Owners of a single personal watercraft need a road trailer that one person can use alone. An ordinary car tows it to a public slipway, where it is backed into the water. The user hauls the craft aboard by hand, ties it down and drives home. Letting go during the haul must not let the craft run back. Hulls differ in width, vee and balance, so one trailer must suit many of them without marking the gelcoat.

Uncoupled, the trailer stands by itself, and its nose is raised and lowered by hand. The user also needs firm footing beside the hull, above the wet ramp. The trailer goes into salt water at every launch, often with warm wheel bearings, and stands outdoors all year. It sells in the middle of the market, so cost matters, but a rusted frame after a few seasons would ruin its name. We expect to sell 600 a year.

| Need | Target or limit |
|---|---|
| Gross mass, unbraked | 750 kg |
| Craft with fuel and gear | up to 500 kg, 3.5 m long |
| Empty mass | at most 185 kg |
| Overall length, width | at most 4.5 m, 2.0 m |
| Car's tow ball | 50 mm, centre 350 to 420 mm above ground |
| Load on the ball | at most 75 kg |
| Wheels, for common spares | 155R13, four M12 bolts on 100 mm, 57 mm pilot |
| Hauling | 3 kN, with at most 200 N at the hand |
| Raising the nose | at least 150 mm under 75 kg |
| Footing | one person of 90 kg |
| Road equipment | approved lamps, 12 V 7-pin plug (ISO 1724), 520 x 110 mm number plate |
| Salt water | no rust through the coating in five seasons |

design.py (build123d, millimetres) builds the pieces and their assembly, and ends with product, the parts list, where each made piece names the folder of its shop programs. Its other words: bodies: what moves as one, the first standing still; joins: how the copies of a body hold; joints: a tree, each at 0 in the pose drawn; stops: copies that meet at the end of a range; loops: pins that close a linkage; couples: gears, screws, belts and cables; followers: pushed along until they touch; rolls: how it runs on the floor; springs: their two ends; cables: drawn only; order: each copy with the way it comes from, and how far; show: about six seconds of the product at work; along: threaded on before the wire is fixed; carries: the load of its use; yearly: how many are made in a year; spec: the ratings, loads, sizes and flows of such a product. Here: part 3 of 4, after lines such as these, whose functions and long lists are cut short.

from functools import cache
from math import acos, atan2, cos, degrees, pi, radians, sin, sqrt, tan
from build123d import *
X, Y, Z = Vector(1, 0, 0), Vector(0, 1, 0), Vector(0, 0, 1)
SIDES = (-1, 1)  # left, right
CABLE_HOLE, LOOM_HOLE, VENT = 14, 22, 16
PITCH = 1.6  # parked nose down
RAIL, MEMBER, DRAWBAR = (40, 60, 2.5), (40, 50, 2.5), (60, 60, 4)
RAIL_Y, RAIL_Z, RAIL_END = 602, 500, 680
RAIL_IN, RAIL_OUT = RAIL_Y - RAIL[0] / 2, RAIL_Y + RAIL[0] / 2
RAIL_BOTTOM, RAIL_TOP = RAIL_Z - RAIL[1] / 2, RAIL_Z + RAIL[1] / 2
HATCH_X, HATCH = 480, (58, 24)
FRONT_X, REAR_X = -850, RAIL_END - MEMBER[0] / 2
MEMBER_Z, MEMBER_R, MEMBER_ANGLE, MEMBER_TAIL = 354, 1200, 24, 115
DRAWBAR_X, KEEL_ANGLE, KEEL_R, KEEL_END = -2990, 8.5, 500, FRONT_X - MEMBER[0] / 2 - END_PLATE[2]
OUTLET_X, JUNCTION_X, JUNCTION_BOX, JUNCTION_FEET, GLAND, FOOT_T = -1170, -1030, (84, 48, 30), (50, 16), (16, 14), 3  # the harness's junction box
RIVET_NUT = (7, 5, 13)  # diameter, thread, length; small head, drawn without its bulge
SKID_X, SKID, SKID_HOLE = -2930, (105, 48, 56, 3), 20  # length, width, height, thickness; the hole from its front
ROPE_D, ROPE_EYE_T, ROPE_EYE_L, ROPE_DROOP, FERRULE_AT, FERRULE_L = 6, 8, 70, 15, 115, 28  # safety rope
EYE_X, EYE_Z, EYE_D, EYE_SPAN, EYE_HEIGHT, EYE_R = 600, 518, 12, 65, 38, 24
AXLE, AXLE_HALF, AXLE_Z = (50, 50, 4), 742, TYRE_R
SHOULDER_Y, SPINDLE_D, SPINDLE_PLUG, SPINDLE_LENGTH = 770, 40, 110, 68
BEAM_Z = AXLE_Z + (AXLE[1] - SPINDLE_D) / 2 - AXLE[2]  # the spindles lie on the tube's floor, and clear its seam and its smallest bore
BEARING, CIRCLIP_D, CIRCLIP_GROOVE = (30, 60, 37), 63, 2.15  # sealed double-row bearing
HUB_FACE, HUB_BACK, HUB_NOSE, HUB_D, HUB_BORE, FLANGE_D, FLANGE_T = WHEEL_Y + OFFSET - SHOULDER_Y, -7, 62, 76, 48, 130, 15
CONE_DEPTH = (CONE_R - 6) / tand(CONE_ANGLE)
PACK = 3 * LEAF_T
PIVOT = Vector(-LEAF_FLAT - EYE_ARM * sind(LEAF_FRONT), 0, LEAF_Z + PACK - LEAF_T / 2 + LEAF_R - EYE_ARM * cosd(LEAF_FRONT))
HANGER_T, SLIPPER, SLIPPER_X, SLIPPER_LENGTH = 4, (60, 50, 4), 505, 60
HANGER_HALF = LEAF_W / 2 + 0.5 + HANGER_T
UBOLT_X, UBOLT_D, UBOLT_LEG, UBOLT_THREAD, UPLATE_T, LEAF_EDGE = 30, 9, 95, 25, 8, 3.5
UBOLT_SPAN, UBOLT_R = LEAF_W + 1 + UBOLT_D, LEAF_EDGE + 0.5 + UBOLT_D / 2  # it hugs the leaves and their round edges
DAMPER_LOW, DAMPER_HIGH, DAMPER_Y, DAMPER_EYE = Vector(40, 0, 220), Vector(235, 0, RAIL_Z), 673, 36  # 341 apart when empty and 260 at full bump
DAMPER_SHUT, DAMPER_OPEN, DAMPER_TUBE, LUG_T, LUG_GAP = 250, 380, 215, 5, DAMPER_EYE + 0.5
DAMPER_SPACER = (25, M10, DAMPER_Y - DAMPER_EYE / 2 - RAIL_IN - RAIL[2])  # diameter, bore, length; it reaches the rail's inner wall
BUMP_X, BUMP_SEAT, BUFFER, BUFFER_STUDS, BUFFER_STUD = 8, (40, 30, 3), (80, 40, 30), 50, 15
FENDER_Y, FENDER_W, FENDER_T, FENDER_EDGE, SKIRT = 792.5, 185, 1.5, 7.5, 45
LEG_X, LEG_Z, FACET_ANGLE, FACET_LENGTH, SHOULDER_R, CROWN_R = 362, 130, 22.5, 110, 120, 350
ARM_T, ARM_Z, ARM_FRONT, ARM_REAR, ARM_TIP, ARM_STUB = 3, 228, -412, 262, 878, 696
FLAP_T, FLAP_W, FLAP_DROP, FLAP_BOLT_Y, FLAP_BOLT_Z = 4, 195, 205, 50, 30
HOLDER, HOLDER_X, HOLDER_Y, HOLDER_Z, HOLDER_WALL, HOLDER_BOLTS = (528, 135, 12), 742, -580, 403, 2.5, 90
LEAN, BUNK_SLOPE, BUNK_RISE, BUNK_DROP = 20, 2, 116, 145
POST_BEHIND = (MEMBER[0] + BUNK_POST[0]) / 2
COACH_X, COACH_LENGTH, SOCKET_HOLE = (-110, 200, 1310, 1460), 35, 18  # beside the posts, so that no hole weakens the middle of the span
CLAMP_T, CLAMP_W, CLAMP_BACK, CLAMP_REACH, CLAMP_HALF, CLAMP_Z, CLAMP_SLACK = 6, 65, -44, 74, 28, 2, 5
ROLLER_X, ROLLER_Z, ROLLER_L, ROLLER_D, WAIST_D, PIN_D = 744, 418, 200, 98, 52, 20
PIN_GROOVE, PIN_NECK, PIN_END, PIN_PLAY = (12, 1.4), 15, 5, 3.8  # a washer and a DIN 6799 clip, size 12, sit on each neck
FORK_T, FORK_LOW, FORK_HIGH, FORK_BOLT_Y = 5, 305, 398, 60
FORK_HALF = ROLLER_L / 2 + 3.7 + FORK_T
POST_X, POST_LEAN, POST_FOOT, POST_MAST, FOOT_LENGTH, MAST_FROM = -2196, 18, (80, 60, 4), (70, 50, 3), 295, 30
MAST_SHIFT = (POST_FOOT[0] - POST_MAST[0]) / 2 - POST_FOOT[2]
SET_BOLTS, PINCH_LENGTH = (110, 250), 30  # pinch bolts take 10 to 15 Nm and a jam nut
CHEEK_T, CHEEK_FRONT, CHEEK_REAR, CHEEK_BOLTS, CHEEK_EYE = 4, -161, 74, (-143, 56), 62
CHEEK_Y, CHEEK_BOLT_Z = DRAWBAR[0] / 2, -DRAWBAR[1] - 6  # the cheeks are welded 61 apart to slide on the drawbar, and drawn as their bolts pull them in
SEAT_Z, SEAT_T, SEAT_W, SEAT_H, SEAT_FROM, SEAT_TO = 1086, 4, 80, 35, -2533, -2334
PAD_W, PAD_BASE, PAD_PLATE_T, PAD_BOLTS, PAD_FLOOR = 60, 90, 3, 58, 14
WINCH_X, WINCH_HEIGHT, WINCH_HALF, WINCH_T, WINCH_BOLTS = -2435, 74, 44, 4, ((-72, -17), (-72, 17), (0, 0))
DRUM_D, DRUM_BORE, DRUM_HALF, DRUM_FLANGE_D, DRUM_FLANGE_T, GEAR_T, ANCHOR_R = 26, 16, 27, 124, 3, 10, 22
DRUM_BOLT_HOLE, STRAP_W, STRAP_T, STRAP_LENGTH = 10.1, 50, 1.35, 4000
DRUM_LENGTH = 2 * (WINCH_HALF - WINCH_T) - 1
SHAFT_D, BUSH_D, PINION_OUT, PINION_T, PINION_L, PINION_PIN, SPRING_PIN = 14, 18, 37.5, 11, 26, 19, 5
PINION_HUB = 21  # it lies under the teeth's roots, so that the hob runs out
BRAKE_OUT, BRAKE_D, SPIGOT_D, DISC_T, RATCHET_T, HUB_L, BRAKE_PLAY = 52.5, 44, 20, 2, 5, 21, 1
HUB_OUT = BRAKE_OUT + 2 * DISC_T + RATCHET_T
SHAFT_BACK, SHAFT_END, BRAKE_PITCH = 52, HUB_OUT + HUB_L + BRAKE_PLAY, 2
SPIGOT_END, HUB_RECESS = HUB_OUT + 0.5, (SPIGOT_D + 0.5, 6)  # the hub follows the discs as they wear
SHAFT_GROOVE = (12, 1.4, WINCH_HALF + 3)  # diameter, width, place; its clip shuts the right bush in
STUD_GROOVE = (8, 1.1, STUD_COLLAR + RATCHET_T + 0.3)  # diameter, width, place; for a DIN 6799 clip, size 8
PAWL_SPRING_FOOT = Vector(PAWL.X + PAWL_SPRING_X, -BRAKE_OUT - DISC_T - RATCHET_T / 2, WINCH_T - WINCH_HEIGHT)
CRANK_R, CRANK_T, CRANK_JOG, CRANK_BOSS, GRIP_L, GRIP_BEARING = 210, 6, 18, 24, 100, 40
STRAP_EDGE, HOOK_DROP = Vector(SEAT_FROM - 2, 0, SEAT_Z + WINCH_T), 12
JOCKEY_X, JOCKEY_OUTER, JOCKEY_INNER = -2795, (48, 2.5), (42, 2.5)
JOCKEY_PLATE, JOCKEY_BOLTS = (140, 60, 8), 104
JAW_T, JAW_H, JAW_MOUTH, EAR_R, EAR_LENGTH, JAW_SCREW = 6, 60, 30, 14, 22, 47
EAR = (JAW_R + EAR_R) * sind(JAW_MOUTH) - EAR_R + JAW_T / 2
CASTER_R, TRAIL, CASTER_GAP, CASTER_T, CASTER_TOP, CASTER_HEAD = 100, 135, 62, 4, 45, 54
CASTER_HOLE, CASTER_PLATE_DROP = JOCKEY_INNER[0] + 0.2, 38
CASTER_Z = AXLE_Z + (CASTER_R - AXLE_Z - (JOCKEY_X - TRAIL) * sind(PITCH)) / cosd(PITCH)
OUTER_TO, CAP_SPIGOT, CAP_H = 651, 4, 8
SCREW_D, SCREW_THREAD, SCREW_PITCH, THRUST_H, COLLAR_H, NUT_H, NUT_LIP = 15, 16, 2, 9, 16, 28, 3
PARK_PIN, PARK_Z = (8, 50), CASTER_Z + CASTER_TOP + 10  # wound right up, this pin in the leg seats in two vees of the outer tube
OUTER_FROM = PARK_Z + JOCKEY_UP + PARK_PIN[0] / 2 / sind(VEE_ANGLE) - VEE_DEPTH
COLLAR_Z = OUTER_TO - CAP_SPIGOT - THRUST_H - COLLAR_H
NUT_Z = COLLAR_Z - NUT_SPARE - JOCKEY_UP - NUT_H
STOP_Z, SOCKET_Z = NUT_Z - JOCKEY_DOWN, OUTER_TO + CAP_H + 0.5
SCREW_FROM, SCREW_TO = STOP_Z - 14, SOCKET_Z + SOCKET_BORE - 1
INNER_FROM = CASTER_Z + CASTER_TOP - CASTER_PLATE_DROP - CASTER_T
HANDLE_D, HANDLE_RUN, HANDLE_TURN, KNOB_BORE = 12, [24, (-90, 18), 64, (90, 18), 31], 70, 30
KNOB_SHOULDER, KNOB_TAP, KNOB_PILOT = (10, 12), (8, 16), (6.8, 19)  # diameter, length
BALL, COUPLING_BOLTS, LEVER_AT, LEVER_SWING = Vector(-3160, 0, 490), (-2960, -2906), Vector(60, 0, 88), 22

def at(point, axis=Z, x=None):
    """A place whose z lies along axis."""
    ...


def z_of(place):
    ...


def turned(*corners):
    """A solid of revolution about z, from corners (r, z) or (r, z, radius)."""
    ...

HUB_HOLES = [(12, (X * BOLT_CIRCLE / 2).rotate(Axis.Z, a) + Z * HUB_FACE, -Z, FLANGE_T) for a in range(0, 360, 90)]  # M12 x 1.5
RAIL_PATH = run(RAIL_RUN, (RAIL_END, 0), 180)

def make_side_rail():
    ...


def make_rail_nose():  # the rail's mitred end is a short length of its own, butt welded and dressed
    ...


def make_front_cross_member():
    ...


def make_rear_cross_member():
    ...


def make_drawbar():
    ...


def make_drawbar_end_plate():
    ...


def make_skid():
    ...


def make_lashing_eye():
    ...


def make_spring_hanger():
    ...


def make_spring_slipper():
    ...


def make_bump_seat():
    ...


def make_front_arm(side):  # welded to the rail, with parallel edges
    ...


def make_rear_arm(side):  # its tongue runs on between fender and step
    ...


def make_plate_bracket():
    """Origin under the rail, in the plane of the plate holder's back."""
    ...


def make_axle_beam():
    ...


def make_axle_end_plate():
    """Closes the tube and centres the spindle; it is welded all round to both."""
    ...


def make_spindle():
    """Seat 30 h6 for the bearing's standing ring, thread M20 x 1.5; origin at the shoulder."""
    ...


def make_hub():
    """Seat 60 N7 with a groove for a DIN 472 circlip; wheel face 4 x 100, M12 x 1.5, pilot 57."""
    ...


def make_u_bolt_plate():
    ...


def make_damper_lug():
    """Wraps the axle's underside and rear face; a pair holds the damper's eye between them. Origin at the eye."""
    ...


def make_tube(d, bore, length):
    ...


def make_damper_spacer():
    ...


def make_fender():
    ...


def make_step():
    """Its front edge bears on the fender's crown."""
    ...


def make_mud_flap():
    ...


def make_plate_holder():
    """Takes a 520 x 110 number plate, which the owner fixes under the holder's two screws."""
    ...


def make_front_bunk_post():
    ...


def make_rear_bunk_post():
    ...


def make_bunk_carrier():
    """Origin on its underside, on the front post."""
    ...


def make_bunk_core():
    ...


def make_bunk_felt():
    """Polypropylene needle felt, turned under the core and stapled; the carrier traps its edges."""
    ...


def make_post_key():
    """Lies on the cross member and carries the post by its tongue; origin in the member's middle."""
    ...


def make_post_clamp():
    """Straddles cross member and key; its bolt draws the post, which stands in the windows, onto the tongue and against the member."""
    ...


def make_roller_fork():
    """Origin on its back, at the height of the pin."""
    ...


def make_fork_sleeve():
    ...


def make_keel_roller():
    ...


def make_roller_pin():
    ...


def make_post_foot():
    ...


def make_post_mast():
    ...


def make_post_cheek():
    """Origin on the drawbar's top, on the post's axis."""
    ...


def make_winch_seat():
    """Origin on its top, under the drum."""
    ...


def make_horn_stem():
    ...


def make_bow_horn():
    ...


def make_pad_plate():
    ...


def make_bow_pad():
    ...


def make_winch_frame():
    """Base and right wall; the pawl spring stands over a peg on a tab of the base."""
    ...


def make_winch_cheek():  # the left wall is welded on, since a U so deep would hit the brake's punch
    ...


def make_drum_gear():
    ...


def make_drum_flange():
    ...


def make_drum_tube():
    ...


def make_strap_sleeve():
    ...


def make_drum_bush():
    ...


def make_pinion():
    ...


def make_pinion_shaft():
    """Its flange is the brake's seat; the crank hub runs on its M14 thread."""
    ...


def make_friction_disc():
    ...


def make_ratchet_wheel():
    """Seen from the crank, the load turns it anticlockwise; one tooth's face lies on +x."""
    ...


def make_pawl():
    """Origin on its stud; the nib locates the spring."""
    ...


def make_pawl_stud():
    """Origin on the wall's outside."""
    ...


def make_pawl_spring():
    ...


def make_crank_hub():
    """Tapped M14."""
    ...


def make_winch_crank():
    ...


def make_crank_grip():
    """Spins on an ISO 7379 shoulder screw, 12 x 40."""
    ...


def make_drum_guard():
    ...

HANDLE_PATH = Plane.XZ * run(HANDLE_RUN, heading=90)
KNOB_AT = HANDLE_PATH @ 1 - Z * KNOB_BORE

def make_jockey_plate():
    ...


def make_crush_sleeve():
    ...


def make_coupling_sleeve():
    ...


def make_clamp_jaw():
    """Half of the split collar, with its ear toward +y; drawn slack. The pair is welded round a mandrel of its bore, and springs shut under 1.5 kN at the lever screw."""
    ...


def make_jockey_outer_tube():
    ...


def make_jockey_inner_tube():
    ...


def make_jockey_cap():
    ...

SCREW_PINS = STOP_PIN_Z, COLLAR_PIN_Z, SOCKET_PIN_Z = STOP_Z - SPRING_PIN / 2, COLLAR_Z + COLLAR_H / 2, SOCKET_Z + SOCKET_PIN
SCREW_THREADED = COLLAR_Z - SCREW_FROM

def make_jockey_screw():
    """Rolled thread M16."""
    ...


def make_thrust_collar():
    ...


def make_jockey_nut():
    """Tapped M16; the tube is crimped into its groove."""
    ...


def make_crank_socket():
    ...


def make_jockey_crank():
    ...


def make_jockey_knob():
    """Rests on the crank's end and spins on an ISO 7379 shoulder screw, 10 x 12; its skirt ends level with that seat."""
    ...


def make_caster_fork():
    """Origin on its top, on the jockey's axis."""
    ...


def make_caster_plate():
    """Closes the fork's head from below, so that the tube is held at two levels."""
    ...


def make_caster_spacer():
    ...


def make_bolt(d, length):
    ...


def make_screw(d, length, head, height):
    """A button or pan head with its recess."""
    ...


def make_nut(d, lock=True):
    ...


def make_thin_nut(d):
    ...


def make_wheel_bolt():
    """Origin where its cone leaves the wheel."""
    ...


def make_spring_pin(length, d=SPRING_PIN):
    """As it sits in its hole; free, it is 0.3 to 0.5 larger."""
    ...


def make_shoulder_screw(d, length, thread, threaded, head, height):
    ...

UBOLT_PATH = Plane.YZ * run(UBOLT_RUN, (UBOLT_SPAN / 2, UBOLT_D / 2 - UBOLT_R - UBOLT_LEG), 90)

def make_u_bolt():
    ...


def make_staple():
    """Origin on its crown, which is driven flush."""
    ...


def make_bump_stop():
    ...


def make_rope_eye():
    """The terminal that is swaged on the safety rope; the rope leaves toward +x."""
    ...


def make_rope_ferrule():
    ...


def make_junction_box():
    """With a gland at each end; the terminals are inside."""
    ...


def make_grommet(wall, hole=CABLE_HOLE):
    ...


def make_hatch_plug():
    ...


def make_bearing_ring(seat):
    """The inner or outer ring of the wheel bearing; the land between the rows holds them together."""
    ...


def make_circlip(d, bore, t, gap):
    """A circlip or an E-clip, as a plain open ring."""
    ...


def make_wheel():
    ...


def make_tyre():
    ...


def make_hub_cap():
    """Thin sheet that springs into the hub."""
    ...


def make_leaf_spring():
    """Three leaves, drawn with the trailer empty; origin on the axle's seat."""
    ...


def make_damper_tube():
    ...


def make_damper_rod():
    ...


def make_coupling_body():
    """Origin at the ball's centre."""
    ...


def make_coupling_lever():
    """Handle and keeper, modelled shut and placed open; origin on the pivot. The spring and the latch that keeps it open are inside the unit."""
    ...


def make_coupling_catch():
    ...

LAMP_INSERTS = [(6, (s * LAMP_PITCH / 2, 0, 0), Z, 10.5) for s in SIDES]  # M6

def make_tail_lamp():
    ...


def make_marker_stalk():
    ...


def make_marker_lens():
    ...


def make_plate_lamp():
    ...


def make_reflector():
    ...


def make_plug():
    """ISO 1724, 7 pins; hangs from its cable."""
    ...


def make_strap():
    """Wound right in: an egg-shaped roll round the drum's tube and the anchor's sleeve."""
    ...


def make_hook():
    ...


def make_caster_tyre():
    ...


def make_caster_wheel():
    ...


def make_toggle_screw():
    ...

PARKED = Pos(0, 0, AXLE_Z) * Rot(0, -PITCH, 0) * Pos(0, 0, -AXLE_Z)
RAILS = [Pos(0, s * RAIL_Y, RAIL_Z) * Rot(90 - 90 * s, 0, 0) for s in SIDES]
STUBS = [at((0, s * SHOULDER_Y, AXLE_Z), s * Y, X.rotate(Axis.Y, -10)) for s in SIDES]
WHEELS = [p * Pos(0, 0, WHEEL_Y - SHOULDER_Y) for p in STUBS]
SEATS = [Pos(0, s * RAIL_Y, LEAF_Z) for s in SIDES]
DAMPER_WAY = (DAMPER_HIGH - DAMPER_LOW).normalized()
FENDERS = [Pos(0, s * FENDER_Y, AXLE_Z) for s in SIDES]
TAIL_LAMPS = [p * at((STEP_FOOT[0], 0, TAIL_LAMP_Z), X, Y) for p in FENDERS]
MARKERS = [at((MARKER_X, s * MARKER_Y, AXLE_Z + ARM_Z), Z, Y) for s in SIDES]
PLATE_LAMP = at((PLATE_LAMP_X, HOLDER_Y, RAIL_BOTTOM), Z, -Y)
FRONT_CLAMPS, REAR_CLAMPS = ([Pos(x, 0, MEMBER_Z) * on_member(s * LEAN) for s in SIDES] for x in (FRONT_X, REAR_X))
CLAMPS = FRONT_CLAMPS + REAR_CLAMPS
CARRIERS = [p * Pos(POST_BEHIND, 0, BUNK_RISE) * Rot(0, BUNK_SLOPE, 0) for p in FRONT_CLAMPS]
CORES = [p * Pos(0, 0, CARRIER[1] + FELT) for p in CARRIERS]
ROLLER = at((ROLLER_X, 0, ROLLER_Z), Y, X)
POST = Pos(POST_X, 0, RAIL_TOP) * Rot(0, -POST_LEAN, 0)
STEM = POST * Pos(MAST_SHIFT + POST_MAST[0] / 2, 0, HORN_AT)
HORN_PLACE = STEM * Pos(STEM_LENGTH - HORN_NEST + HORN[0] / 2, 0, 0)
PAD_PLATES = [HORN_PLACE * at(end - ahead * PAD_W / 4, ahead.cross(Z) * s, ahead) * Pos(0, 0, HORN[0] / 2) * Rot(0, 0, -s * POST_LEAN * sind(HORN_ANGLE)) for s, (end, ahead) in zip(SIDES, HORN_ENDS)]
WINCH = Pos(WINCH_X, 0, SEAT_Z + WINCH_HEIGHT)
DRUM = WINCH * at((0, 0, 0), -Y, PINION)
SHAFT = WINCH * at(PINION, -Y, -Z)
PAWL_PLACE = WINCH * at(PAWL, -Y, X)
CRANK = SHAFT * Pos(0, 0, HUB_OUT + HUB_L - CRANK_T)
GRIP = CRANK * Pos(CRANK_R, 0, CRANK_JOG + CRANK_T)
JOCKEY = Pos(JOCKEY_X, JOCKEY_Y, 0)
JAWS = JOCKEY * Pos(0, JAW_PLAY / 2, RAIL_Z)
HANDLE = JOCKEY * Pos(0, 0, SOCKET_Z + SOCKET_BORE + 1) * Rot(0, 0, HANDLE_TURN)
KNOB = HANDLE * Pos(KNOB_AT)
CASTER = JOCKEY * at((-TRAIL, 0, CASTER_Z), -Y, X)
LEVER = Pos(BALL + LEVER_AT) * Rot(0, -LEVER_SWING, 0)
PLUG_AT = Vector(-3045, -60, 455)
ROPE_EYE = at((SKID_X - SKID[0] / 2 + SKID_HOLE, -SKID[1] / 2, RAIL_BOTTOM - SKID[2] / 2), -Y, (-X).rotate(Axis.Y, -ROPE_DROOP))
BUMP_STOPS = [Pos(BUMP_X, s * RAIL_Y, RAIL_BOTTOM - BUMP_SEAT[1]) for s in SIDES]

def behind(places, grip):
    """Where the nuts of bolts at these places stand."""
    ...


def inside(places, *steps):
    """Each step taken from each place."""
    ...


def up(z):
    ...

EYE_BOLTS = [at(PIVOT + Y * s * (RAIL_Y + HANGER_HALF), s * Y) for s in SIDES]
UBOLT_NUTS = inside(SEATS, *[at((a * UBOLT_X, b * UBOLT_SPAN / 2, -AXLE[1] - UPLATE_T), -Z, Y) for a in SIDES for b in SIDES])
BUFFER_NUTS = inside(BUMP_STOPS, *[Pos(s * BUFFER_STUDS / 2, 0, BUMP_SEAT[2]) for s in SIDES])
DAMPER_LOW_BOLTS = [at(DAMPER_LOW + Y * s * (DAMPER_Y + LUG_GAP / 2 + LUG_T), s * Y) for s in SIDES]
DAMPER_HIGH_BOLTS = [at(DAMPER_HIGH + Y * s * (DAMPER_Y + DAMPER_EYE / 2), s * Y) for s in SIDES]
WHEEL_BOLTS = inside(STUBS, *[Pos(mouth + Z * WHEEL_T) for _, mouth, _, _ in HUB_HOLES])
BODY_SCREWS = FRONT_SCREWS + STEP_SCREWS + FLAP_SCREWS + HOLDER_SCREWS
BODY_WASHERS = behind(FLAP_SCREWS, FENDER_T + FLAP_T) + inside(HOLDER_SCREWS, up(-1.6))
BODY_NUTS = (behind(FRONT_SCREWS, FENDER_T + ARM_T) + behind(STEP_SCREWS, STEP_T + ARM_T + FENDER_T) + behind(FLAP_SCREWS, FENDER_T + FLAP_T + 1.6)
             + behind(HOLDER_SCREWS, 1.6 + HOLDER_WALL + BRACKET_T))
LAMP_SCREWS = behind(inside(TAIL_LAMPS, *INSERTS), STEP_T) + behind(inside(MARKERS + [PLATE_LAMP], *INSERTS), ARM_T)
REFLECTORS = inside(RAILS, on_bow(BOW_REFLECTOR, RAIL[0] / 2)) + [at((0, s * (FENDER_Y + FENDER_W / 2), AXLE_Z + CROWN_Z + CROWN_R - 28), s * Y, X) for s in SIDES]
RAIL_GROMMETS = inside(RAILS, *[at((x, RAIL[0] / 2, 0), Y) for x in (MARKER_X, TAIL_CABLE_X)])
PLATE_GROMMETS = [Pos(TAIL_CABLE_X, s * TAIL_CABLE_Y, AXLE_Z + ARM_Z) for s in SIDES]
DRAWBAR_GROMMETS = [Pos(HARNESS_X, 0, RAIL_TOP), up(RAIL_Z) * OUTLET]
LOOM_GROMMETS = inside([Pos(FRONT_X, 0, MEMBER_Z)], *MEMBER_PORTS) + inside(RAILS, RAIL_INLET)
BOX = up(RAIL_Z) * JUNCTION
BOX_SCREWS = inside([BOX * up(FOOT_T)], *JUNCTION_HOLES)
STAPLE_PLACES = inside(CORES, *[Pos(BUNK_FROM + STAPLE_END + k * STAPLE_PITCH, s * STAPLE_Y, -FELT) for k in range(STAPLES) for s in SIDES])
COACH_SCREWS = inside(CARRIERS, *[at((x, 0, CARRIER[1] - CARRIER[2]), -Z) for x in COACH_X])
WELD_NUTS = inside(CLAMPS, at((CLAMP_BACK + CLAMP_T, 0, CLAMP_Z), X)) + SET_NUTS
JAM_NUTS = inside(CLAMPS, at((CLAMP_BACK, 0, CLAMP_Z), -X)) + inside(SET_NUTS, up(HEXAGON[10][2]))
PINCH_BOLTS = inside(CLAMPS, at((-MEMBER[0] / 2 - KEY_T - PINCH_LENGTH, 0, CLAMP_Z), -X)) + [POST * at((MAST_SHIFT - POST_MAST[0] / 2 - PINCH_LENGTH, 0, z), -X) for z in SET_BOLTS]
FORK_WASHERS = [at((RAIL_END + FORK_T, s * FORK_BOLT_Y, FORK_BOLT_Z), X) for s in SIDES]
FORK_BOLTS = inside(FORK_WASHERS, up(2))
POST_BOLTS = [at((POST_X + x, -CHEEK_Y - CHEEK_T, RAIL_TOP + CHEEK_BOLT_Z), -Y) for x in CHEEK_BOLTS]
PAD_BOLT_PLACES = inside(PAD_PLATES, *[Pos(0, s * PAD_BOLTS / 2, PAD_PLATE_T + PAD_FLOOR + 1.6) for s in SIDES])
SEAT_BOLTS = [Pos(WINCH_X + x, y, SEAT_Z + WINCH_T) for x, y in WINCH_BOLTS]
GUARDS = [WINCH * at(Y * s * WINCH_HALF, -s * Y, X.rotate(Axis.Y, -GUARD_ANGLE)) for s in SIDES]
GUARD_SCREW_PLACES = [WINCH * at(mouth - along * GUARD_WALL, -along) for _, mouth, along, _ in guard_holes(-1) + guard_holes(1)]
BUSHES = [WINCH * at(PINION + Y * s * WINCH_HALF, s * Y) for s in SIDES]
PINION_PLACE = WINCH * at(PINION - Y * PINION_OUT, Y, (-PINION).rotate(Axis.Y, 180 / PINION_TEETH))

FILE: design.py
PINION_SHAFT = PINION_PLACE * up(PINION_OUT) * Rot(180, 0, 0)
JOCKEY_BOLT_PLACES = [at((JOCKEY_X + s * JOCKEY_BOLTS / 2, -DRAWBAR[0] / 2, RAIL_Z), -Y) for s in SIDES]
TOGGLE = JAWS * at((EAR, JAW_SCREW, 0), X, -Z)

COUPLING_BOLT_PLACES = [at((x, -DRAWBAR[0] / 2 - 4, RAIL_Z), -Y) for x in COUPLING_BOLTS]


def copies(piece, places):
    return [place * piece for place in places]


if __name__ == "__main__":
    assembly = Compound(children=[
        up(RAIL_Z) * make_drawbar(),  # Drawbar-1
        at((KEEL_END, 0, MEMBER_Z), X, Y) * make_drawbar_end_plate(),  # Drawbar end plate-1
        *copies(make_side_rail(), RAILS),  # Side rail
        *copies(make_rail_nose(), inside(RAILS, at(RAIL_PATH @ 1, RAIL_PATH % 1, (RAIL_PATH % 1).cross(Z)))),  # Rail nose
        Pos(FRONT_X, 0, MEMBER_Z) * make_front_cross_member(),  # Front cross member-1
        Pos(REAR_X, 0, MEMBER_Z) * make_rear_cross_member(),  # Rear cross member-1
        Pos(SKID_X, 0, RAIL_BOTTOM - SKID[2]) * make_skid(),  # Skid-1
        *copies(make_lashing_eye(), [at((EYE_X, s * RAIL_OUT, EYE_Z), s * Y, X) for s in SIDES] + [at((POST_X + CHEEK_EYE, 0, RAIL_TOP), Z, Y)]),  # Lashing eye
        *copies(make_spring_hanger(), [at((PIVOT.X, s * RAIL_Y, RAIL_BOTTOM), -Z, X) for s in SIDES]),  # Spring hanger
        *copies(make_spring_slipper(), [at((SLIPPER_X - SLIPPER_LENGTH / 2, s * RAIL_Y, RAIL_BOTTOM - SLIPPER[1] / 2), X, Y) for s in SIDES]),  # Spring slipper
        *copies(make_bump_seat(), inside(BUMP_STOPS, at((-BUFFER[0] / 2, 0, BUMP_SEAT[1] / 2), X, Y))),  # Bump seat
        *copies(make_bump_stop(), BUMP_STOPS),  # Bump stop
        *copies(make_nut(8), BUFFER_NUTS),  # Bump stop nut
        up(AXLE_Z) * make_front_arm(-1),  # Left front arm-1
        up(AXLE_Z) * make_front_arm(1),  # Right front arm-1
        up(AXLE_Z) * make_rear_arm(-1),  # Left rear arm-1
        up(AXLE_Z) * make_rear_arm(1),  # Right rear arm-1
        Pos(HOLDER_X, HOLDER_Y, RAIL_BOTTOM) * make_plate_bracket(),  # Plate bracket-1
        up(BEAM_Z) * make_axle_beam(),  # Axle beam-1
        *copies(make_axle_end_plate(), [at((0, s * AXLE_HALF, AXLE_Z), s * Y, X) for s in SIDES]),  # Axle end plate
        *copies(make_spindle(), STUBS),  # Spindle
        *copies(make_damper_lug(), [at(DAMPER_LOW + Y * (s * DAMPER_Y + (k * (LUG_GAP + LUG_T) + LUG_T) / 2), -Y, X) for s in SIDES for k in SIDES]),  # Damper lug
        *copies(make_leaf_spring(), SEATS),  # Leaf spring
        *copies(make_u_bolt(), inside(SEATS, *[Pos(s * UBOLT_X, 0, PACK) for s in SIDES])),  # U-bolt
        *copies(make_u_bolt_plate(), inside(SEATS, up(-AXLE[1] - UPLATE_T))),  # U-bolt plate
        *copies(make_nut(10), UBOLT_NUTS),  # U-bolt nut
        *copies(make_bolt(12, 80), EYE_BOLTS),  # Spring bolt
        *copies(make_nut(12), behind(EYE_BOLTS, 2 * HANGER_HALF)),  # Spring nut
        *copies(make_damper_tube(), [at(DAMPER_LOW + Y * s * DAMPER_Y, DAMPER_WAY, Y) for s in SIDES]),  # Damper tube
        *copies(make_damper_rod(), [at(DAMPER_HIGH + Y * s * DAMPER_Y, -DAMPER_WAY, Y) for s in SIDES]),  # Damper rod
        *copies(make_tube(16, 10.2, DAMPER_EYE), behind(DAMPER_LOW_BOLTS, LUG_T + (LUG_GAP - DAMPER_EYE) / 2) + behind(DAMPER_HIGH_BOLTS, 0)),  # Damper bush
        *copies(make_damper_spacer(), behind(DAMPER_HIGH_BOLTS, DAMPER_EYE)),  # Damper spacer
        *copies(make_bolt(10, 65), DAMPER_LOW_BOLTS),  # Lower damper bolt
        *copies(make_nut(10), behind(DAMPER_LOW_BOLTS, LUG_GAP + 2 * LUG_T)),  # Lower damper nut
        *copies(make_bolt(10, 130), DAMPER_HIGH_BOLTS),  # Upper damper bolt
        *copies(make_nut(10), behind(DAMPER_HIGH_BOLTS, DAMPER_EYE + DAMPER_SPACER[2] + RAIL[2])),  # Upper damper nut
        *copies(make_hub(), STUBS),  # Hub
        *copies(make_bearing_ring(BEARING[0]), STUBS),  # Bearing inner ring
        *copies(make_bearing_ring(BEARING[1]), STUBS),  # Bearing outer ring
        *copies(make_circlip(CIRCLIP_D, 52, 2, 14), inside(STUBS, up(-2))),  # Hub circlip
        *copies(make_tube(37, 21, 3), inside(STUBS, up(BEARING[2]))),  # Spindle washer
        *copies(make_nut(20), inside(STUBS, up(BEARING[2] + 3))),  # Spindle nut
        *copies(make_hub_cap(), inside(STUBS, up(HUB_NOSE))),  # Hub cap
        *copies(make_wheel(), WHEELS),  # Wheel
        *copies(make_tyre(), WHEELS),  # Tyre
        *copies(make_wheel_bolt(), WHEEL_BOLTS),  # Wheel bolt
        *copies(make_fender(), FENDERS),  # Fender
        *copies(make_step(), FENDERS),  # Step
        *copies(make_mud_flap(), inside(FENDERS, at(X * (LEG_X - FENDER_T - FLAP_T), X, Y))),  # Mud flap
        at((HOLDER_X, HOLDER_Y, HOLDER_Z), X, Y) * make_plate_holder(),  # Plate holder-1
        *copies(make_screw(6, 16, 10.5, 3.3), BODY_SCREWS),  # Body screw
        *copies(make_tube(12, 6.4, 1.6), BODY_WASHERS),  # Body washer
        *copies(make_nut(6), BODY_NUTS),  # Body nut
        *copies(make_tail_lamp(), TAIL_LAMPS),  # Tail lamp
        *copies(make_marker_stalk(), MARKERS),  # Marker lamp
        *copies(make_marker_lens(), MARKERS),  # Marker lens
        PLATE_LAMP * make_plate_lamp(),  # Plate lamp-1
        *copies(make_screw(6, 10, 10.5, 3.3), LAMP_SCREWS),  # Lamp screw
        *copies(make_reflector(), REFLECTORS),  # Side reflector
        *copies(make_grommet(RAIL[2]), RAIL_GROMMETS),  # Rail grommet
        *copies(make_grommet(ARM_T), PLATE_GROMMETS),  # Grommet
        *copies(make_grommet(DRAWBAR[2]), DRAWBAR_GROMMETS),  # Drawbar grommet
        *copies(make_grommet(RAIL[2], LOOM_HOLE), LOOM_GROMMETS),  # Loom grommet
        BOX * make_junction_box(),  # Junction box-1
        *copies(make_tube(*RIVET_NUT), behind(BOX_SCREWS, FOOT_T)),  # Rivet nut
        *copies(make_screw(5, 12, 9.5, 2.75), BOX_SCREWS),  # Box screw
        *copies(make_hatch_plug(), inside(RAILS, at((HATCH_X, RAIL[0] / 2, 0), Y, X))),  # Hatch cover
        Pos(PLUG_AT) * make_plug(),  # Plug-1
        *copies(make_post_key(), CLAMPS),  # Post key
        *copies(make_post_clamp(), inside(CLAMPS, up(CLAMP_Z))),  # Post clamp
        *copies(make_nut(10, False), WELD_NUTS),  # Weld nut
        *copies(make_bolt(10, PINCH_LENGTH), PINCH_BOLTS),  # Pinch bolt
        *copies(make_thin_nut(10), JAM_NUTS),  # Jam nut
        *copies(make_front_bunk_post(), inside(FRONT_CLAMPS, Pos(POST_BEHIND, 0, -BUNK_DROP))),  # Front bunk post
        *copies(make_rear_bunk_post(), inside(REAR_CLAMPS, Pos(POST_BEHIND, 0, -BUNK_DROP))),  # Rear bunk post
        *copies(make_bunk_carrier(), CARRIERS),  # Bunk carrier
        *copies(make_bunk_core(), CORES),  # Bunk core
        *copies(make_bunk_felt(), CORES),  # Bunk felt
        *copies(make_staple(), STAPLE_PLACES),  # Staple
        *copies(make_bolt(6, COACH_LENGTH), COACH_SCREWS),  # Coach screw
        Pos(RAIL_END, 0, ROLLER_Z) * make_roller_fork(),  # Roller fork-1
        *copies(make_bolt(10, 60), FORK_BOLTS),  # Fork bolt
        *copies(make_tube(20, 10.5, 2), FORK_WASHERS),  # Fork washer
        *copies(make_fork_sleeve(), behind(FORK_WASHERS, FORK_T)),  # Fork sleeve
        *copies(make_nut(10), behind(FORK_WASHERS, FORK_T + MEMBER[0])),  # Fork nut
        ROLLER * make_keel_roller(),  # Keel roller-1
        ROLLER * make_roller_pin(),  # Roller pin-1
        *copies(make_tube(37, 21, 3), [at((ROLLER_X, s * (FORK_HALF - FORK_T), ROLLER_Z), -s * Y) for s in SIDES]),  # Roller washer
        *copies(make_tube(30, 17, 3), [at((ROLLER_X, s * FORK_HALF, ROLLER_Z), s * Y) for s in SIDES]),  # Pin washer
        *copies(make_circlip(23, PIN_GROOVE[0], 1.3, 9.6), [at((ROLLER_X, s * (FORK_HALF + PIN_PLAY + 0.05), ROLLER_Z), s * Y, -Z) for s in SIDES]),  # Roller clip
        POST * make_post_foot(),  # Post foot-1
        *copies(make_post_cheek(), [at((POST_X, s * (CHEEK_Y + CHEEK_T / 2) + CHEEK_T / 2, RAIL_TOP), -Y, X) for s in SIDES]),  # Post cheek
        *copies(make_bolt(12, 90), POST_BOLTS),  # Post bolt
        *copies(make_nut(12), behind(POST_BOLTS, 2 * (CHEEK_Y + CHEEK_T))),  # Post nut
        POST * Pos(MAST_SHIFT, 0, MAST_FROM) * make_post_mast(),  # Post mast-1
        Pos(WINCH_X, 0, SEAT_Z) * make_winch_seat(),  # Winch seat-1

        STEM * at((0, 0, 0), X, Y) * make_horn_stem(),  # Horn stem-1
        HORN_PLACE * make_bow_horn(),  # Bow horn-1
        *copies(make_pad_plate(), PAD_PLATES),  # Pad plate
        *copies(make_bow_pad(), inside(PAD_PLATES, up(PAD_PLATE_T))),  # Bow pad
        *copies(make_tube(16, 8.4, 1.6), inside(PAD_BOLT_PLACES, up(-1.6))),  # Pad washer
        *copies(make_bolt(8, 30), PAD_BOLT_PLACES),  # Pad bolt
        *copies(make_nut(8), behind(PAD_BOLT_PLACES, PAD_PLATE_T + PAD_FLOOR + 1.6)),  # Pad nut
        WINCH * make_winch_frame(),  # Winch frame-1
        WINCH * make_winch_cheek(),  # Winch cheek-1
        *copies(make_bolt(10, 25), SEAT_BOLTS),  # Seat bolt
        *copies(make_nut(10), behind(SEAT_BOLTS, WINCH_T + SEAT_T)),  # Seat nut
        DRUM * up(-DRUM_LENGTH / 2) * make_drum_tube(),  # Drum tube-1
        DRUM * up(DRUM_HALF) * make_drum_gear(),  # Drum gear-1
        DRUM * up(-DRUM_HALF - DRUM_FLANGE_T) * make_drum_flange(),  # Drum flange-1
        DRUM * Pos(ANCHOR_R, 0, -DRUM_HALF) * make_strap_sleeve(),  # Strap sleeve-1
        DRUM * up(-STRAP_W / 2) * make_strap(),  # Strap-1
        DRUM * at((ANCHOR_R, 0, -DRUM_HALF - DRUM_FLANGE_T), -Z) * make_bolt(8, 65),  # Strap bolt-1
        Pos(STRAP_EDGE) * Rot(0, PITCH, 0) * up(-HOOK_DROP) * make_hook(),  # Hook-1
        DRUM * up(WINCH_T - WINCH_HALF) * make_drum_bush(),  # Drum bush-1
        DRUM * up(WINCH_HALF) * make_bolt(10, 100),  # Drum bolt-1
        DRUM * at(-Z * WINCH_HALF, -Z) * make_nut(10),  # Drum nut-1
        *copies(turned((SHAFT_D / 2, -6), (BUSH_D / 2, -6), (BUSH_D / 2, 0), (11, 0), (11, 2), (SHAFT_D / 2, 2)), BUSHES),  # Shaft bush
        PINION_SHAFT * make_pinion_shaft(),  # Pinion shaft-1
        SHAFT * up(-SHAFT_GROOVE[2] - 1.35) * make_circlip(23, SHAFT_GROOVE[0], 1.3, 9.6),  # Shaft clip-1
        PINION_PLACE * make_pinion(),  # Pinion-1
        PINION_PLACE * at(Z * PINION_PIN, X) * make_spring_pin(PINION_HUB - 1),  # Pinion pin-1
        *copies(make_friction_disc(), [SHAFT * up(BRAKE_OUT), SHAFT * up(HUB_OUT - DISC_T)]),  # Friction disc
        SHAFT * up(BRAKE_OUT + DISC_T) * make_ratchet_wheel(),  # Ratchet wheel-1
        SHAFT * up(HUB_OUT) * make_crank_hub(),  # Crank hub-1
        CRANK * make_winch_crank(),  # Winch crank-1
        SHAFT * up(SHAFT_END) * make_tube(18, 6.4, 1.6),  # Stop washer-1
        SHAFT * up(SHAFT_END + 1.6) * make_screw(6, 16, 10.5, 3.3),  # Stop screw-1
        GRIP * up(0.25) * make_crank_grip(),  # Crank grip-1
        GRIP * make_shoulder_screw(12, GRIP_BEARING, 10, 16, 18, 9),  # Grip screw-1
        GRIP * at(-Z * CRANK_T, -Z) * make_thin_nut(10),  # Grip nut-1
        PAWL_PLACE * up(WINCH_HALF) * make_pawl_stud(),  # Pawl stud-1
        PAWL_PLACE * up(BRAKE_OUT + DISC_T) * make_pawl(),  # Pawl-1
        PAWL_PLACE * up(BRAKE_OUT + DISC_T + RATCHET_T + 0.35) * make_circlip(16, STUD_GROOVE[0], 1, 6.4),  # Pawl clip-1
        WINCH * Pos(PAWL_SPRING_FOOT) * make_spring_pin(2 * WINCH_T),  # Spring peg-1
        WINCH * Pos(PAWL_SPRING_FOOT) * make_pawl_spring(),  # Pawl spring-1
        *copies(make_drum_guard(), GUARDS),  # Drum guard
        *copies(make_screw(4, 6, 8, 3.1), GUARD_SCREW_PLACES),  # Guard screw
        at((JOCKEY_X, DRAWBAR[0] / 2, RAIL_Z), Y, X) * make_jockey_plate(),  # Jockey plate-1
        *copies(make_crush_sleeve(), behind(JOCKEY_BOLT_PLACES, DRAWBAR[2])),  # Crush sleeve
        *copies(make_clamp_jaw(), [JAWS * Rot(0, a, 0) for a in (180, 0)]),  # Clamp jaw
        TOGGLE * make_toggle_screw(),  # Clamp screw-1
        TOGGLE * at(-2 * EAR * Z, -Z) * make_nut(10, False),  # Clamp nut-1
        *copies(make_bolt(10, 85), JOCKEY_BOLT_PLACES),  # Jockey bolt
        *copies(make_nut(10), behind(JOCKEY_BOLT_PLACES, DRAWBAR[0] + JOCKEY_PLATE[2])),  # Jockey plate nut
        JOCKEY * up(OUTER_FROM) * make_jockey_outer_tube(),  # Jockey outer tube-1
        JOCKEY * up(OUTER_TO) * make_jockey_cap(),  # Jockey cap-1
        JOCKEY * up(COLLAR_Z + COLLAR_H) * make_tube(28, SCREW_D, THRUST_H / 2),  # Thrust shaft ring-1
        JOCKEY * up(COLLAR_Z + COLLAR_H + THRUST_H / 2) * make_tube(28, SCREW_D + 1, THRUST_H / 2),  # Thrust housing ring-1
        JOCKEY * up(SCREW_FROM) * make_jockey_screw(),  # Jockey screw-1
        JOCKEY * up(COLLAR_Z) * make_thrust_collar(),  # Thrust collar-1
        JOCKEY * at(Z * COLLAR_PIN_Z, X) * make_spring_pin(28),  # Collar pin-1
        JOCKEY * at(Z * STOP_PIN_Z, X) * make_spring_pin(28),  # Stop pin-1
        JOCKEY * up(SOCKET_Z) * make_crank_socket(),  # Crank socket-1
        JOCKEY * at(Z * SOCKET_PIN_Z, X) * make_spring_pin(24),  # Socket pin-1
        HANDLE * make_jockey_crank(),  # Jockey crank-1
        KNOB * make_jockey_knob(),  # Jockey knob-1
        KNOB * up(KNOB_BORE) * make_shoulder_screw(*KNOB_SHOULDER, KNOB_TAP[0], 13, 16, 7),  # Knob screw-1
        JOCKEY * up(NUT_Z) * make_jockey_nut(),  # Jockey nut-1
        JOCKEY * up(INNER_FROM) * make_jockey_inner_tube(),  # Jockey inner tube-1
        JOCKEY * at(Z * PARK_Z, X) * make_spring_pin(PARK_PIN[1], PARK_PIN[0]),  # Parking pin-1
        JOCKEY * up(CASTER_Z + CASTER_TOP) * make_caster_fork(),  # Caster fork-1
        JOCKEY * up(CASTER_Z + CASTER_TOP - CASTER_PLATE_DROP) * make_caster_plate(),  # Caster plate-1
        CASTER * up(-CASTER_GAP / 2) * make_caster_spacer(),  # Caster spacer-1
        CASTER * up(CASTER_GAP / 2 + CASTER_T) * make_bolt(12, 90),  # Caster bolt-1
        CASTER * at(-Z * (CASTER_GAP / 2 + CASTER_T), -Z) * make_nut(12),  # Caster nut-1
        CASTER * make_caster_wheel(),  # Caster wheel-1
        CASTER * make_caster_tyre(),  # Caster tyre-1
        Pos(BALL) * make_coupling_body(),  # Coupling body-1
        LEVER * make_coupling_lever(),  # Coupling lever-1
        LEVER * make_coupling_catch(),  # Coupling catch-1
        *copies(make_coupling_sleeve(), behind(COUPLING_BOLT_PLACES, 4 + DRAWBAR[2])),  # Coupling sleeve
        *copies(make_bolt(12, 90), COUPLING_BOLT_PLACES),  # Coupling bolt
        *copies(make_nut(12), behind(COUPLING_BOLT_PLACES, DRAWBAR[0] + 8)),  # Coupling nut
        ROPE_EYE * make_rope_eye(),  # Rope eye-1
        ROPE_EYE * at((FERRULE_AT, 0, ROPE_EYE_T / 2), X, Y) * make_rope_ferrule(),  # Rope ferrule-1
        ROPE_EYE * up(ROPE_EYE_T) * make_bolt(10, 30),  # Rope bolt-1
        ROPE_EYE * at(-Z * SKID[3], -Z) * make_nut(10),  # Rope nut-1
    ])
    assembly.locate(PARKED)


# ---------------------------------------------------------------- product

def spot(*point):
    return tuple((PARKED * Pos(Vector(*point))).position)


def way(direction):
    return tuple(Vector(direction).rotate(Axis.Y, -PITCH))


def each(name, count=2, first=1):
    return [f"{name}-{k}" for k in range(first, first + count)]


def one(*names, k=1):
    return [f"{name}-{k}" for name in names]


def put(names, come, travel, **more):
    """A step; a bare name means the piece's first copy."""
    names = [names] if isinstance(names, str) else names
    return {"put": [n if n[-1].isdigit() or n[0] == "@" else f"{n}-1" for n in names], "from": way(come), "travel": travel, **more}


def fit(name, places, travel, first=1):
    """A step for each copy, along its place's z."""
    return [put(f"{name}-{k}", z_of(p), travel) for k, p in enumerate(places, first)]


def outward(name, travel, first=1):
    """The left and the right copy, each from its own side."""
    return [put(f"{name}-{k}", s * Y, travel) for k, s in enumerate(SIDES, first)]


def bolted(bolt, nut, places, travel):
    return fit(bolt, places, travel) + fit(nut, behind(places, 0), 35)


def group(name, come, travel, *steps):
    return [{"group": name, "steps": list(steps)}, put("@" + name, come, travel)]


def made(material, finish, *names, **more):
    return {n: {"folder": n.lower().replace(" ", "_").replace("-", "_"), "material": material, "finish": finish, **more} for n in names}


def bought(what, *names, finish="zinc steel", **more):
    return {n: {"bought": what, "finish": finish, **more} for n in names}


def unit(what, **pieces):
    """The parts of one bought unit: name=(material, finish, grams)."""
    return {n.replace("_", " "): {"bought": what, "material": m, "finish": f, "grams": g} for n, (m, f, g) in pieces.items()}


def thread(male, d, pitch, start, end, x=0, y=0):
    return {"male": male, "d": d, "pitch": pitch, "from": [x, y, start], "to": [x, y, end]}


S355, S235, ZINC, BLACK = "structural steel S355", "mild steel S235", "zinc steel", "black plastic"
CRMO = "alloy steel 42CrMo4"  # bought quenched and tempered to 28 HRC
LAMP_THREADS = [thread(False, d, 1, 0, depth, mouth[0]) for d, mouth, _, depth in LAMP_INSERTS]

# Bolts are class 8.8. The strap, stop, knob, guard and lamp screws have a nylon locking patch. The jockey screw, the brake's thread, gears and bushes are greased.
PIECES = {
    **made(S355, ZINC, "Drawbar", "Side rail", "Rail nose", "Front cross member", "Rear cross member", "Spring slipper", "Axle beam", "Front bunk post", "Rear bunk post",
           "Post foot", "Post mast", "Bow horn", "Post cheek", "U-bolt plate", "Damper lug", "Drum tube", "Pawl stud", "Jockey cap", "Crank socket", "Thrust collar",
           "Skid", "Lashing eye", "Spring hanger", "Left front arm", "Right front arm", "Left rear arm", "Right rear arm", "Plate bracket", "Post clamp", "Post key", "Bunk carrier",
           "Roller fork", "Winch seat", "Pad plate", "Winch frame", "Winch cheek", "Drum flange", "Jockey plate", "Clamp jaw", "Caster fork", "Caster plate",
           "Drawbar end plate", "Axle end plate", "Bump seat", "Horn stem"),
    **made(S355, ZINC, "Jockey crank", threads=[thread(False, KNOB_TAP[0], 1.25, (HANDLE_PATH @ 1).Z, (HANDLE_PATH @ 1).Z - KNOB_TAP[1], KNOB_AT.X)]),
    **made(S235, ZINC, "Jockey outer tube", "Jockey inner tube", "Damper spacer", "Caster spacer", "Crush sleeve", "Fork sleeve", "Coupling sleeve", "Strap sleeve"),
    **made(S355, ZINC, "Winch crank", threads=[thread(False, 10, 1.5, CRANK_JOG + CRANK_T, CRANK_JOG, CRANK_R)]),
    **made(CRMO, ZINC, "Drum gear"),
    **made("galvanised steel DX51D", ZINC, "Fender"),
    **made("galvanised steel S350GD", ZINC, "Step"),
    **made("steel C45", ZINC, "Pinion", "Ratchet wheel", "Pawl"),
    **made(S355, ZINC, "Spindle", threads=[thread(True, 20, 1.5, BEARING[2] + 2, SPINDLE_LENGTH)]),
    **made("ductile iron", ZINC, "Hub", threads=[thread(False, 12, 1.5, HUB_FACE, HUB_FACE - FLANGE_T, m.X, m.Y) for _, m, _, _ in HUB_HOLES]),
    **made(CRMO, ZINC, "Pinion shaft", threads=[thread(True, SHAFT_D, BRAKE_PITCH, SHAFT_END, SPIGOT_END + 3.5)]),
    **made(S355, ZINC, "Crank hub", threads=[thread(False, SHAFT_D, BRAKE_PITCH, HUB_RECESS[1], HUB_L)]),
    **made(S355, ZINC, "Jockey screw", threads=[thread(True, SCREW_THREAD, SCREW_PITCH, 0, SCREW_THREADED)]),
    **made("brass C360", "brass", "Jockey nut", threads=[thread(False, SCREW_THREAD, SCREW_PITCH, 0, NUT_H)]),
    **made("phosphor bronze", "bronze", "Drum bush"),
    **made("stainless steel 316", "stainless steel", "Roller pin"),  # cold-drawn bar
    **made("stainless steel 304", "stainless steel", "Pawl spring"),
    **made("phenolic laminate", "#4a3a2c plastic", "Friction disc"),
    **made("pine", "pine", "Bunk core"),  # pressure-treated, and sealed with varnish
    **made("felt", "#737b8e felt", "Bunk felt"),
    **made("rubber EPDM", "black rubber", "Mud flap", "Bow pad"),
    **made("rubber EPDM", "#1672d4 plastic", "Keel roller"),
    **made("PP", BLACK, "Plate holder", "Drum guard", "Crank grip", "Jockey knob"),
    **unit("steel wheel 4.5J x 13 ET30, 4 x 100, with tyre 155R13", Wheel=("steel", "#b4b9c2 paint", 5600), Tyre=("rubber", "black rubber", 6200)),
    **unit("sealed double-row wheel bearing 30 x 60 x 37", Bearing_inner_ring=("bearing steel", "steel", 190), Bearing_outer_ring=("bearing steel", "steel", 240)),
    **unit("thrust ball bearing 51102", Thrust_shaft_ring=("bearing steel", "steel", 12), Thrust_housing_ring=("bearing steel", "steel", 12)),
    **unit(f"telescopic trailer damper, {DAMPER_SHUT} shut, {DAMPER_OPEN} open, eyes 10 mm", Damper_tube=("steel", "grey paint", 600), Damper_rod=("steel", "grey paint", 220), Damper_bush=("steel", ZINC, 30)),
    **unit("jockey wheel 200 x 50, solid tyre, plain bore 20", Caster_wheel=("PP", BLACK, 200), Caster_tyre=("rubber", "black rubber", 900)),
    **unit("ball coupling 50 mm, 750 kg, type approved, with sprung, self-locking latch, for 60 mm tube", Coupling_body=("steel", ZINC, 1100), Coupling_lever=("steel", ZINC, 350), Coupling_catch=("PA6", BLACK, 15)),
    **bought("leaf spring 45 x 8, three leaves, eye and slipper end, 400 kg", "Leaf spring", material="spring steel", finish="black paint"),
    **bought("square U-bolt M10, 46 inside x 100, class 8.8, zinc flake", "U-bolt", material="steel",
             threads=[thread(True, 10, 1.5, (UBOLT_PATH @ 0).Z, (UBOLT_PATH @ 0).Z + UBOLT_THREAD, y=s * UBOLT_SPAN / 2) for s in SIDES]),

    **bought("rubber buffer 80 x 40 x 30 on a steel plate, two studs M8", "Bump stop", material="rubber NR", finish="black rubber", grams=160,
             threads=[thread(True, 8, 1.25, 0, BUFFER_STUD, s * BUFFER_STUDS / 2) for s in SIDES]),

    **unit("safety rope 6 mm, 7 x 19 galvanized, breaks at 21 kN, with swaged eye and loop", Rope_eye=("steel", ZINC, 75), Rope_ferrule=("steel", ZINC, 25)),
    **bought("trailer junction box 12 V, IP67, 7 terminals, with cable glands", "Junction box", material="PA6", finish=BLACK, grams=110),
    **bought("knurled rivet nut M5, small head, for a 7 mm hole", "Rivet nut", material="steel", threads=[thread(False, RIVET_NUT[1], 0.8, 0, RIVET_NUT[2])]),
    **bought("staple 10 x 14, stainless A4", "Staple", material="stainless steel 316", finish="stainless steel"),
    **bought("LED triangle rear lamp 12 V 4 W with reflector, potted", "Tail lamp", material="acrylic", finish="#b0142a plastic", grams=180, threads=LAMP_THREADS),
    **bought("LED front marker lamp 12 V 1 W on rubber stalk", "Marker lamp", material="rubber", finish="black rubber", grams=110, threads=LAMP_THREADS),
    **bought("LED front marker lamp 12 V 1 W on rubber stalk", "Marker lens", material="acrylic", finish="#dfe5ee plastic", grams=20),
    **bought("LED number plate lamp 12 V 1 W", "Plate lamp", material="ASA", finish="#34343a plastic", grams=120, threads=LAMP_THREADS),
    **bought("amber reflector 86 x 36, self-adhesive", "Side reflector", material="acrylic", finish="#f0a020 plastic"),
    **bought("trailer plug 7-pin 12 V ISO 1724", "Plug", material="PA6", finish=BLACK, grams=90),
    **bought("cable grommet for a 14 mm hole", "Rail grommet", "Grommet", "Drawbar grommet", material="rubber EPDM", finish="black rubber"),
    **bought("cable grommet for a 22 mm hole", "Loom grommet", material="rubber EPDM", finish="black rubber"),
    **bought("oval blind grommet 58 x 24", "Hatch cover", material="rubber EPDM", finish="black rubber"),
    **bought("winch strap, woven polyester tape 50 mm x 4 m", "Strap", material="fabric", finish="black fabric", grams=240),
    **bought("snap hook for 50 mm strap", "Hook", material="steel"),
    **bought("hub cap 48 mm, pressed steel", "Hub cap", material="steel", flexible=True),
    **bought("circlip DIN 472 60 x 2, stainless", "Hub circlip", material="stainless spring steel", finish="stainless steel", flexible=True),
    **bought("wheel bolt M12 x 1.5 x 20, 60 degree cone", "Wheel bolt", material="steel", threads=[thread(True, 12, 1.5, -CONE_DEPTH, -CONE_DEPTH - 20)]),
    **bought("hexagon bolt with shank ISO 4014 M12 x 80, 8.8", "Spring bolt", material="steel", threads=[thread(True, 12, 1.75, -50, -80)]),
    **bought("hexagon bolt with shank ISO 4014 M12 x 90, 8.8", "Post bolt", material="steel", threads=[thread(True, 12, 1.75, -60, -90)]),
    **bought("weld nut DIN 929 M10", "Weld nut", "Clamp nut", material="steel", threads=[thread(False, 10, 1.5, 0, 8.4)]),
    **bought("coach screw DIN 571 6 x 35", "Coach screw", material="stainless steel", finish="stainless steel", threads=[thread(True, 6, -2.6, -10, -COACH_LENGTH)]),
    **bought("shoulder screw ISO 7379 12 x 40 M10", "Grip screw", material="steel", threads=[thread(True, 10, 1.5, 0, -16)]),
    **bought("shoulder screw ISO 7379 10 x 12 M8", "Knob screw", material="steel", threads=[thread(True, 8, 1.25, 0, -13)]),
    **bought("clamping lever screw M10 x 35", "Clamp screw", material="steel", threads=[thread(True, 10, 1.5, 0, -35)]),
    **bought("flanged sintered bronze bush 14 x 18 x 6", "Shaft bush", material="sintered bronze", finish="bronze"),
    **{name: {"bought": f"spring pin ISO 8752 {size} C", "material": "stainless spring steel", "finish": "stainless steel"} for name, size in (
        ("Pinion pin", "5 x 20"), ("Socket pin", "5 x 24"), ("Collar pin", "5 x 28"), ("Stop pin", "5 x 28"), ("Spring peg", "5 x 8"), ("Parking pin", "8 x 50"))},
    **bought("washer ISO 7093 M6", "Stop washer", material="steel"),
    **bought("ISO7040 M6", "Body nut"), **bought("ISO7040 M8", "Pad nut", "Bump stop nut"), **bought("ISO4035 M10", "Jam nut", "Grip nut"), **bought("ISO10511 M20x1.5", "Spindle nut"),
    **bought("ISO7040 M10", "U-bolt nut", "Lower damper nut", "Upper damper nut", "Fork nut", "Seat nut", "Drum nut", "Jockey plate nut", "Rope nut"),
    **bought("ISO7040 M12", "Spring nut", "Post nut", "Caster nut", "Coupling nut"),
    **bought("ISO7089 M6", "Body washer"), **bought("ISO7089 M8", "Pad washer"), **bought("ISO7089 M10", "Fork washer"), **bought("ISO7089 M16", "Pin washer"),
    **bought("ISO7089 M20", "Spindle washer", "Roller washer"),
    **bought("ISO7380 M6x16", "Body screw", "Stop screw"), **bought("ISO7380 M6x10", "Lamp screw"), **bought("ISO7380 M5x12", "Box screw"), **bought("ISO7045 M4x6", "Guard screw"),
    **bought("ISO4017 M8x30", "Pad bolt"), **bought("ISO4017 M8x65", "Strap bolt"), **bought("ISO4017 M10x25", "Seat bolt"), **bought("ISO4017 M10x30", "Pinch bolt", "Rope bolt"),
    **bought("ISO4017 M10x65", "Lower damper bolt"), **bought("ISO4017 M10x60", "Fork bolt"), **bought("ISO4017 M10x85", "Jockey bolt"),
    **bought("ISO4017 M10x100", "Drum bolt"), **bought("ISO4017 M10x130", "Upper damper bolt"),
    **bought("ISO4017 M12x90", "Caster bolt", "Coupling bolt"),
    **bought("DIN6799 12", "Roller clip", "Shaft clip"), **bought("DIN6799 8", "Pawl clip"),
}

HANDS = ((1, -1, "left"), (2, 1, "right"))
BODIES = {
    "frame": ["Drawbar-1"],
    "axle": ["Axle beam-1", *[c for n in ("Spindle", "Axle end plate", "Damper bush", "U-bolt plate", "Lower damper bolt", "Lower damper nut", "Bearing inner ring", "Spindle washer", "Spindle nut") for c in each(n)],
             *each("Damper lug", 4), *each("Leaf spring"), *each("U-bolt", 4), *each("U-bolt nut", 8)],
    "plug": ["Plug-1"],
    **{f"{hand} wheel": one("Hub", "Bearing outer ring", "Hub circlip", "Hub cap", "Wheel", "Tyre", k=k) + each("Wheel bolt", 4, 4 * k - 3) for k, _, hand in HANDS},
    **{f"{hand} damper {half}": [f"Damper {half}-{k}"] for k, _, hand in HANDS for half in ("tube", "rod")},
    "roller": ["Keel roller-1"],
    "pinion": one("Pinion shaft", "Pinion", "Pinion pin", "Shaft clip", "Stop washer", "Stop screw") + each("Friction disc"),  # the discs lie loose on the spigot
    "ratchet": ["Ratchet wheel-1"],
    "crank": one("Crank hub", "Winch crank", "Grip screw", "Grip nut"),
    "grip": ["Crank grip-1"],
    "drum": one("Drum tube", "Drum gear", "Drum flange", "Strap", "Strap sleeve", "Strap bolt"),
    "hook": ["Hook-1"],
    "pawl": ["Pawl-1"],
    "jockey screw": one("Jockey screw", "Thrust collar", "Collar pin", "Thrust shaft ring", "Stop pin", "Crank socket", "Socket pin", "Jockey crank", "Knob screw"),
    "knob": ["Jockey knob-1"],
    "jockey leg": one("Jockey inner tube", "Parking pin", "Jockey nut", "Caster fork", "Caster plate", "Caster spacer", "Caster bolt", "Caster nut"),
    "caster": one("Caster wheel", "Caster tyre"),
    "lever": one("Coupling lever", "Coupling catch"),
}
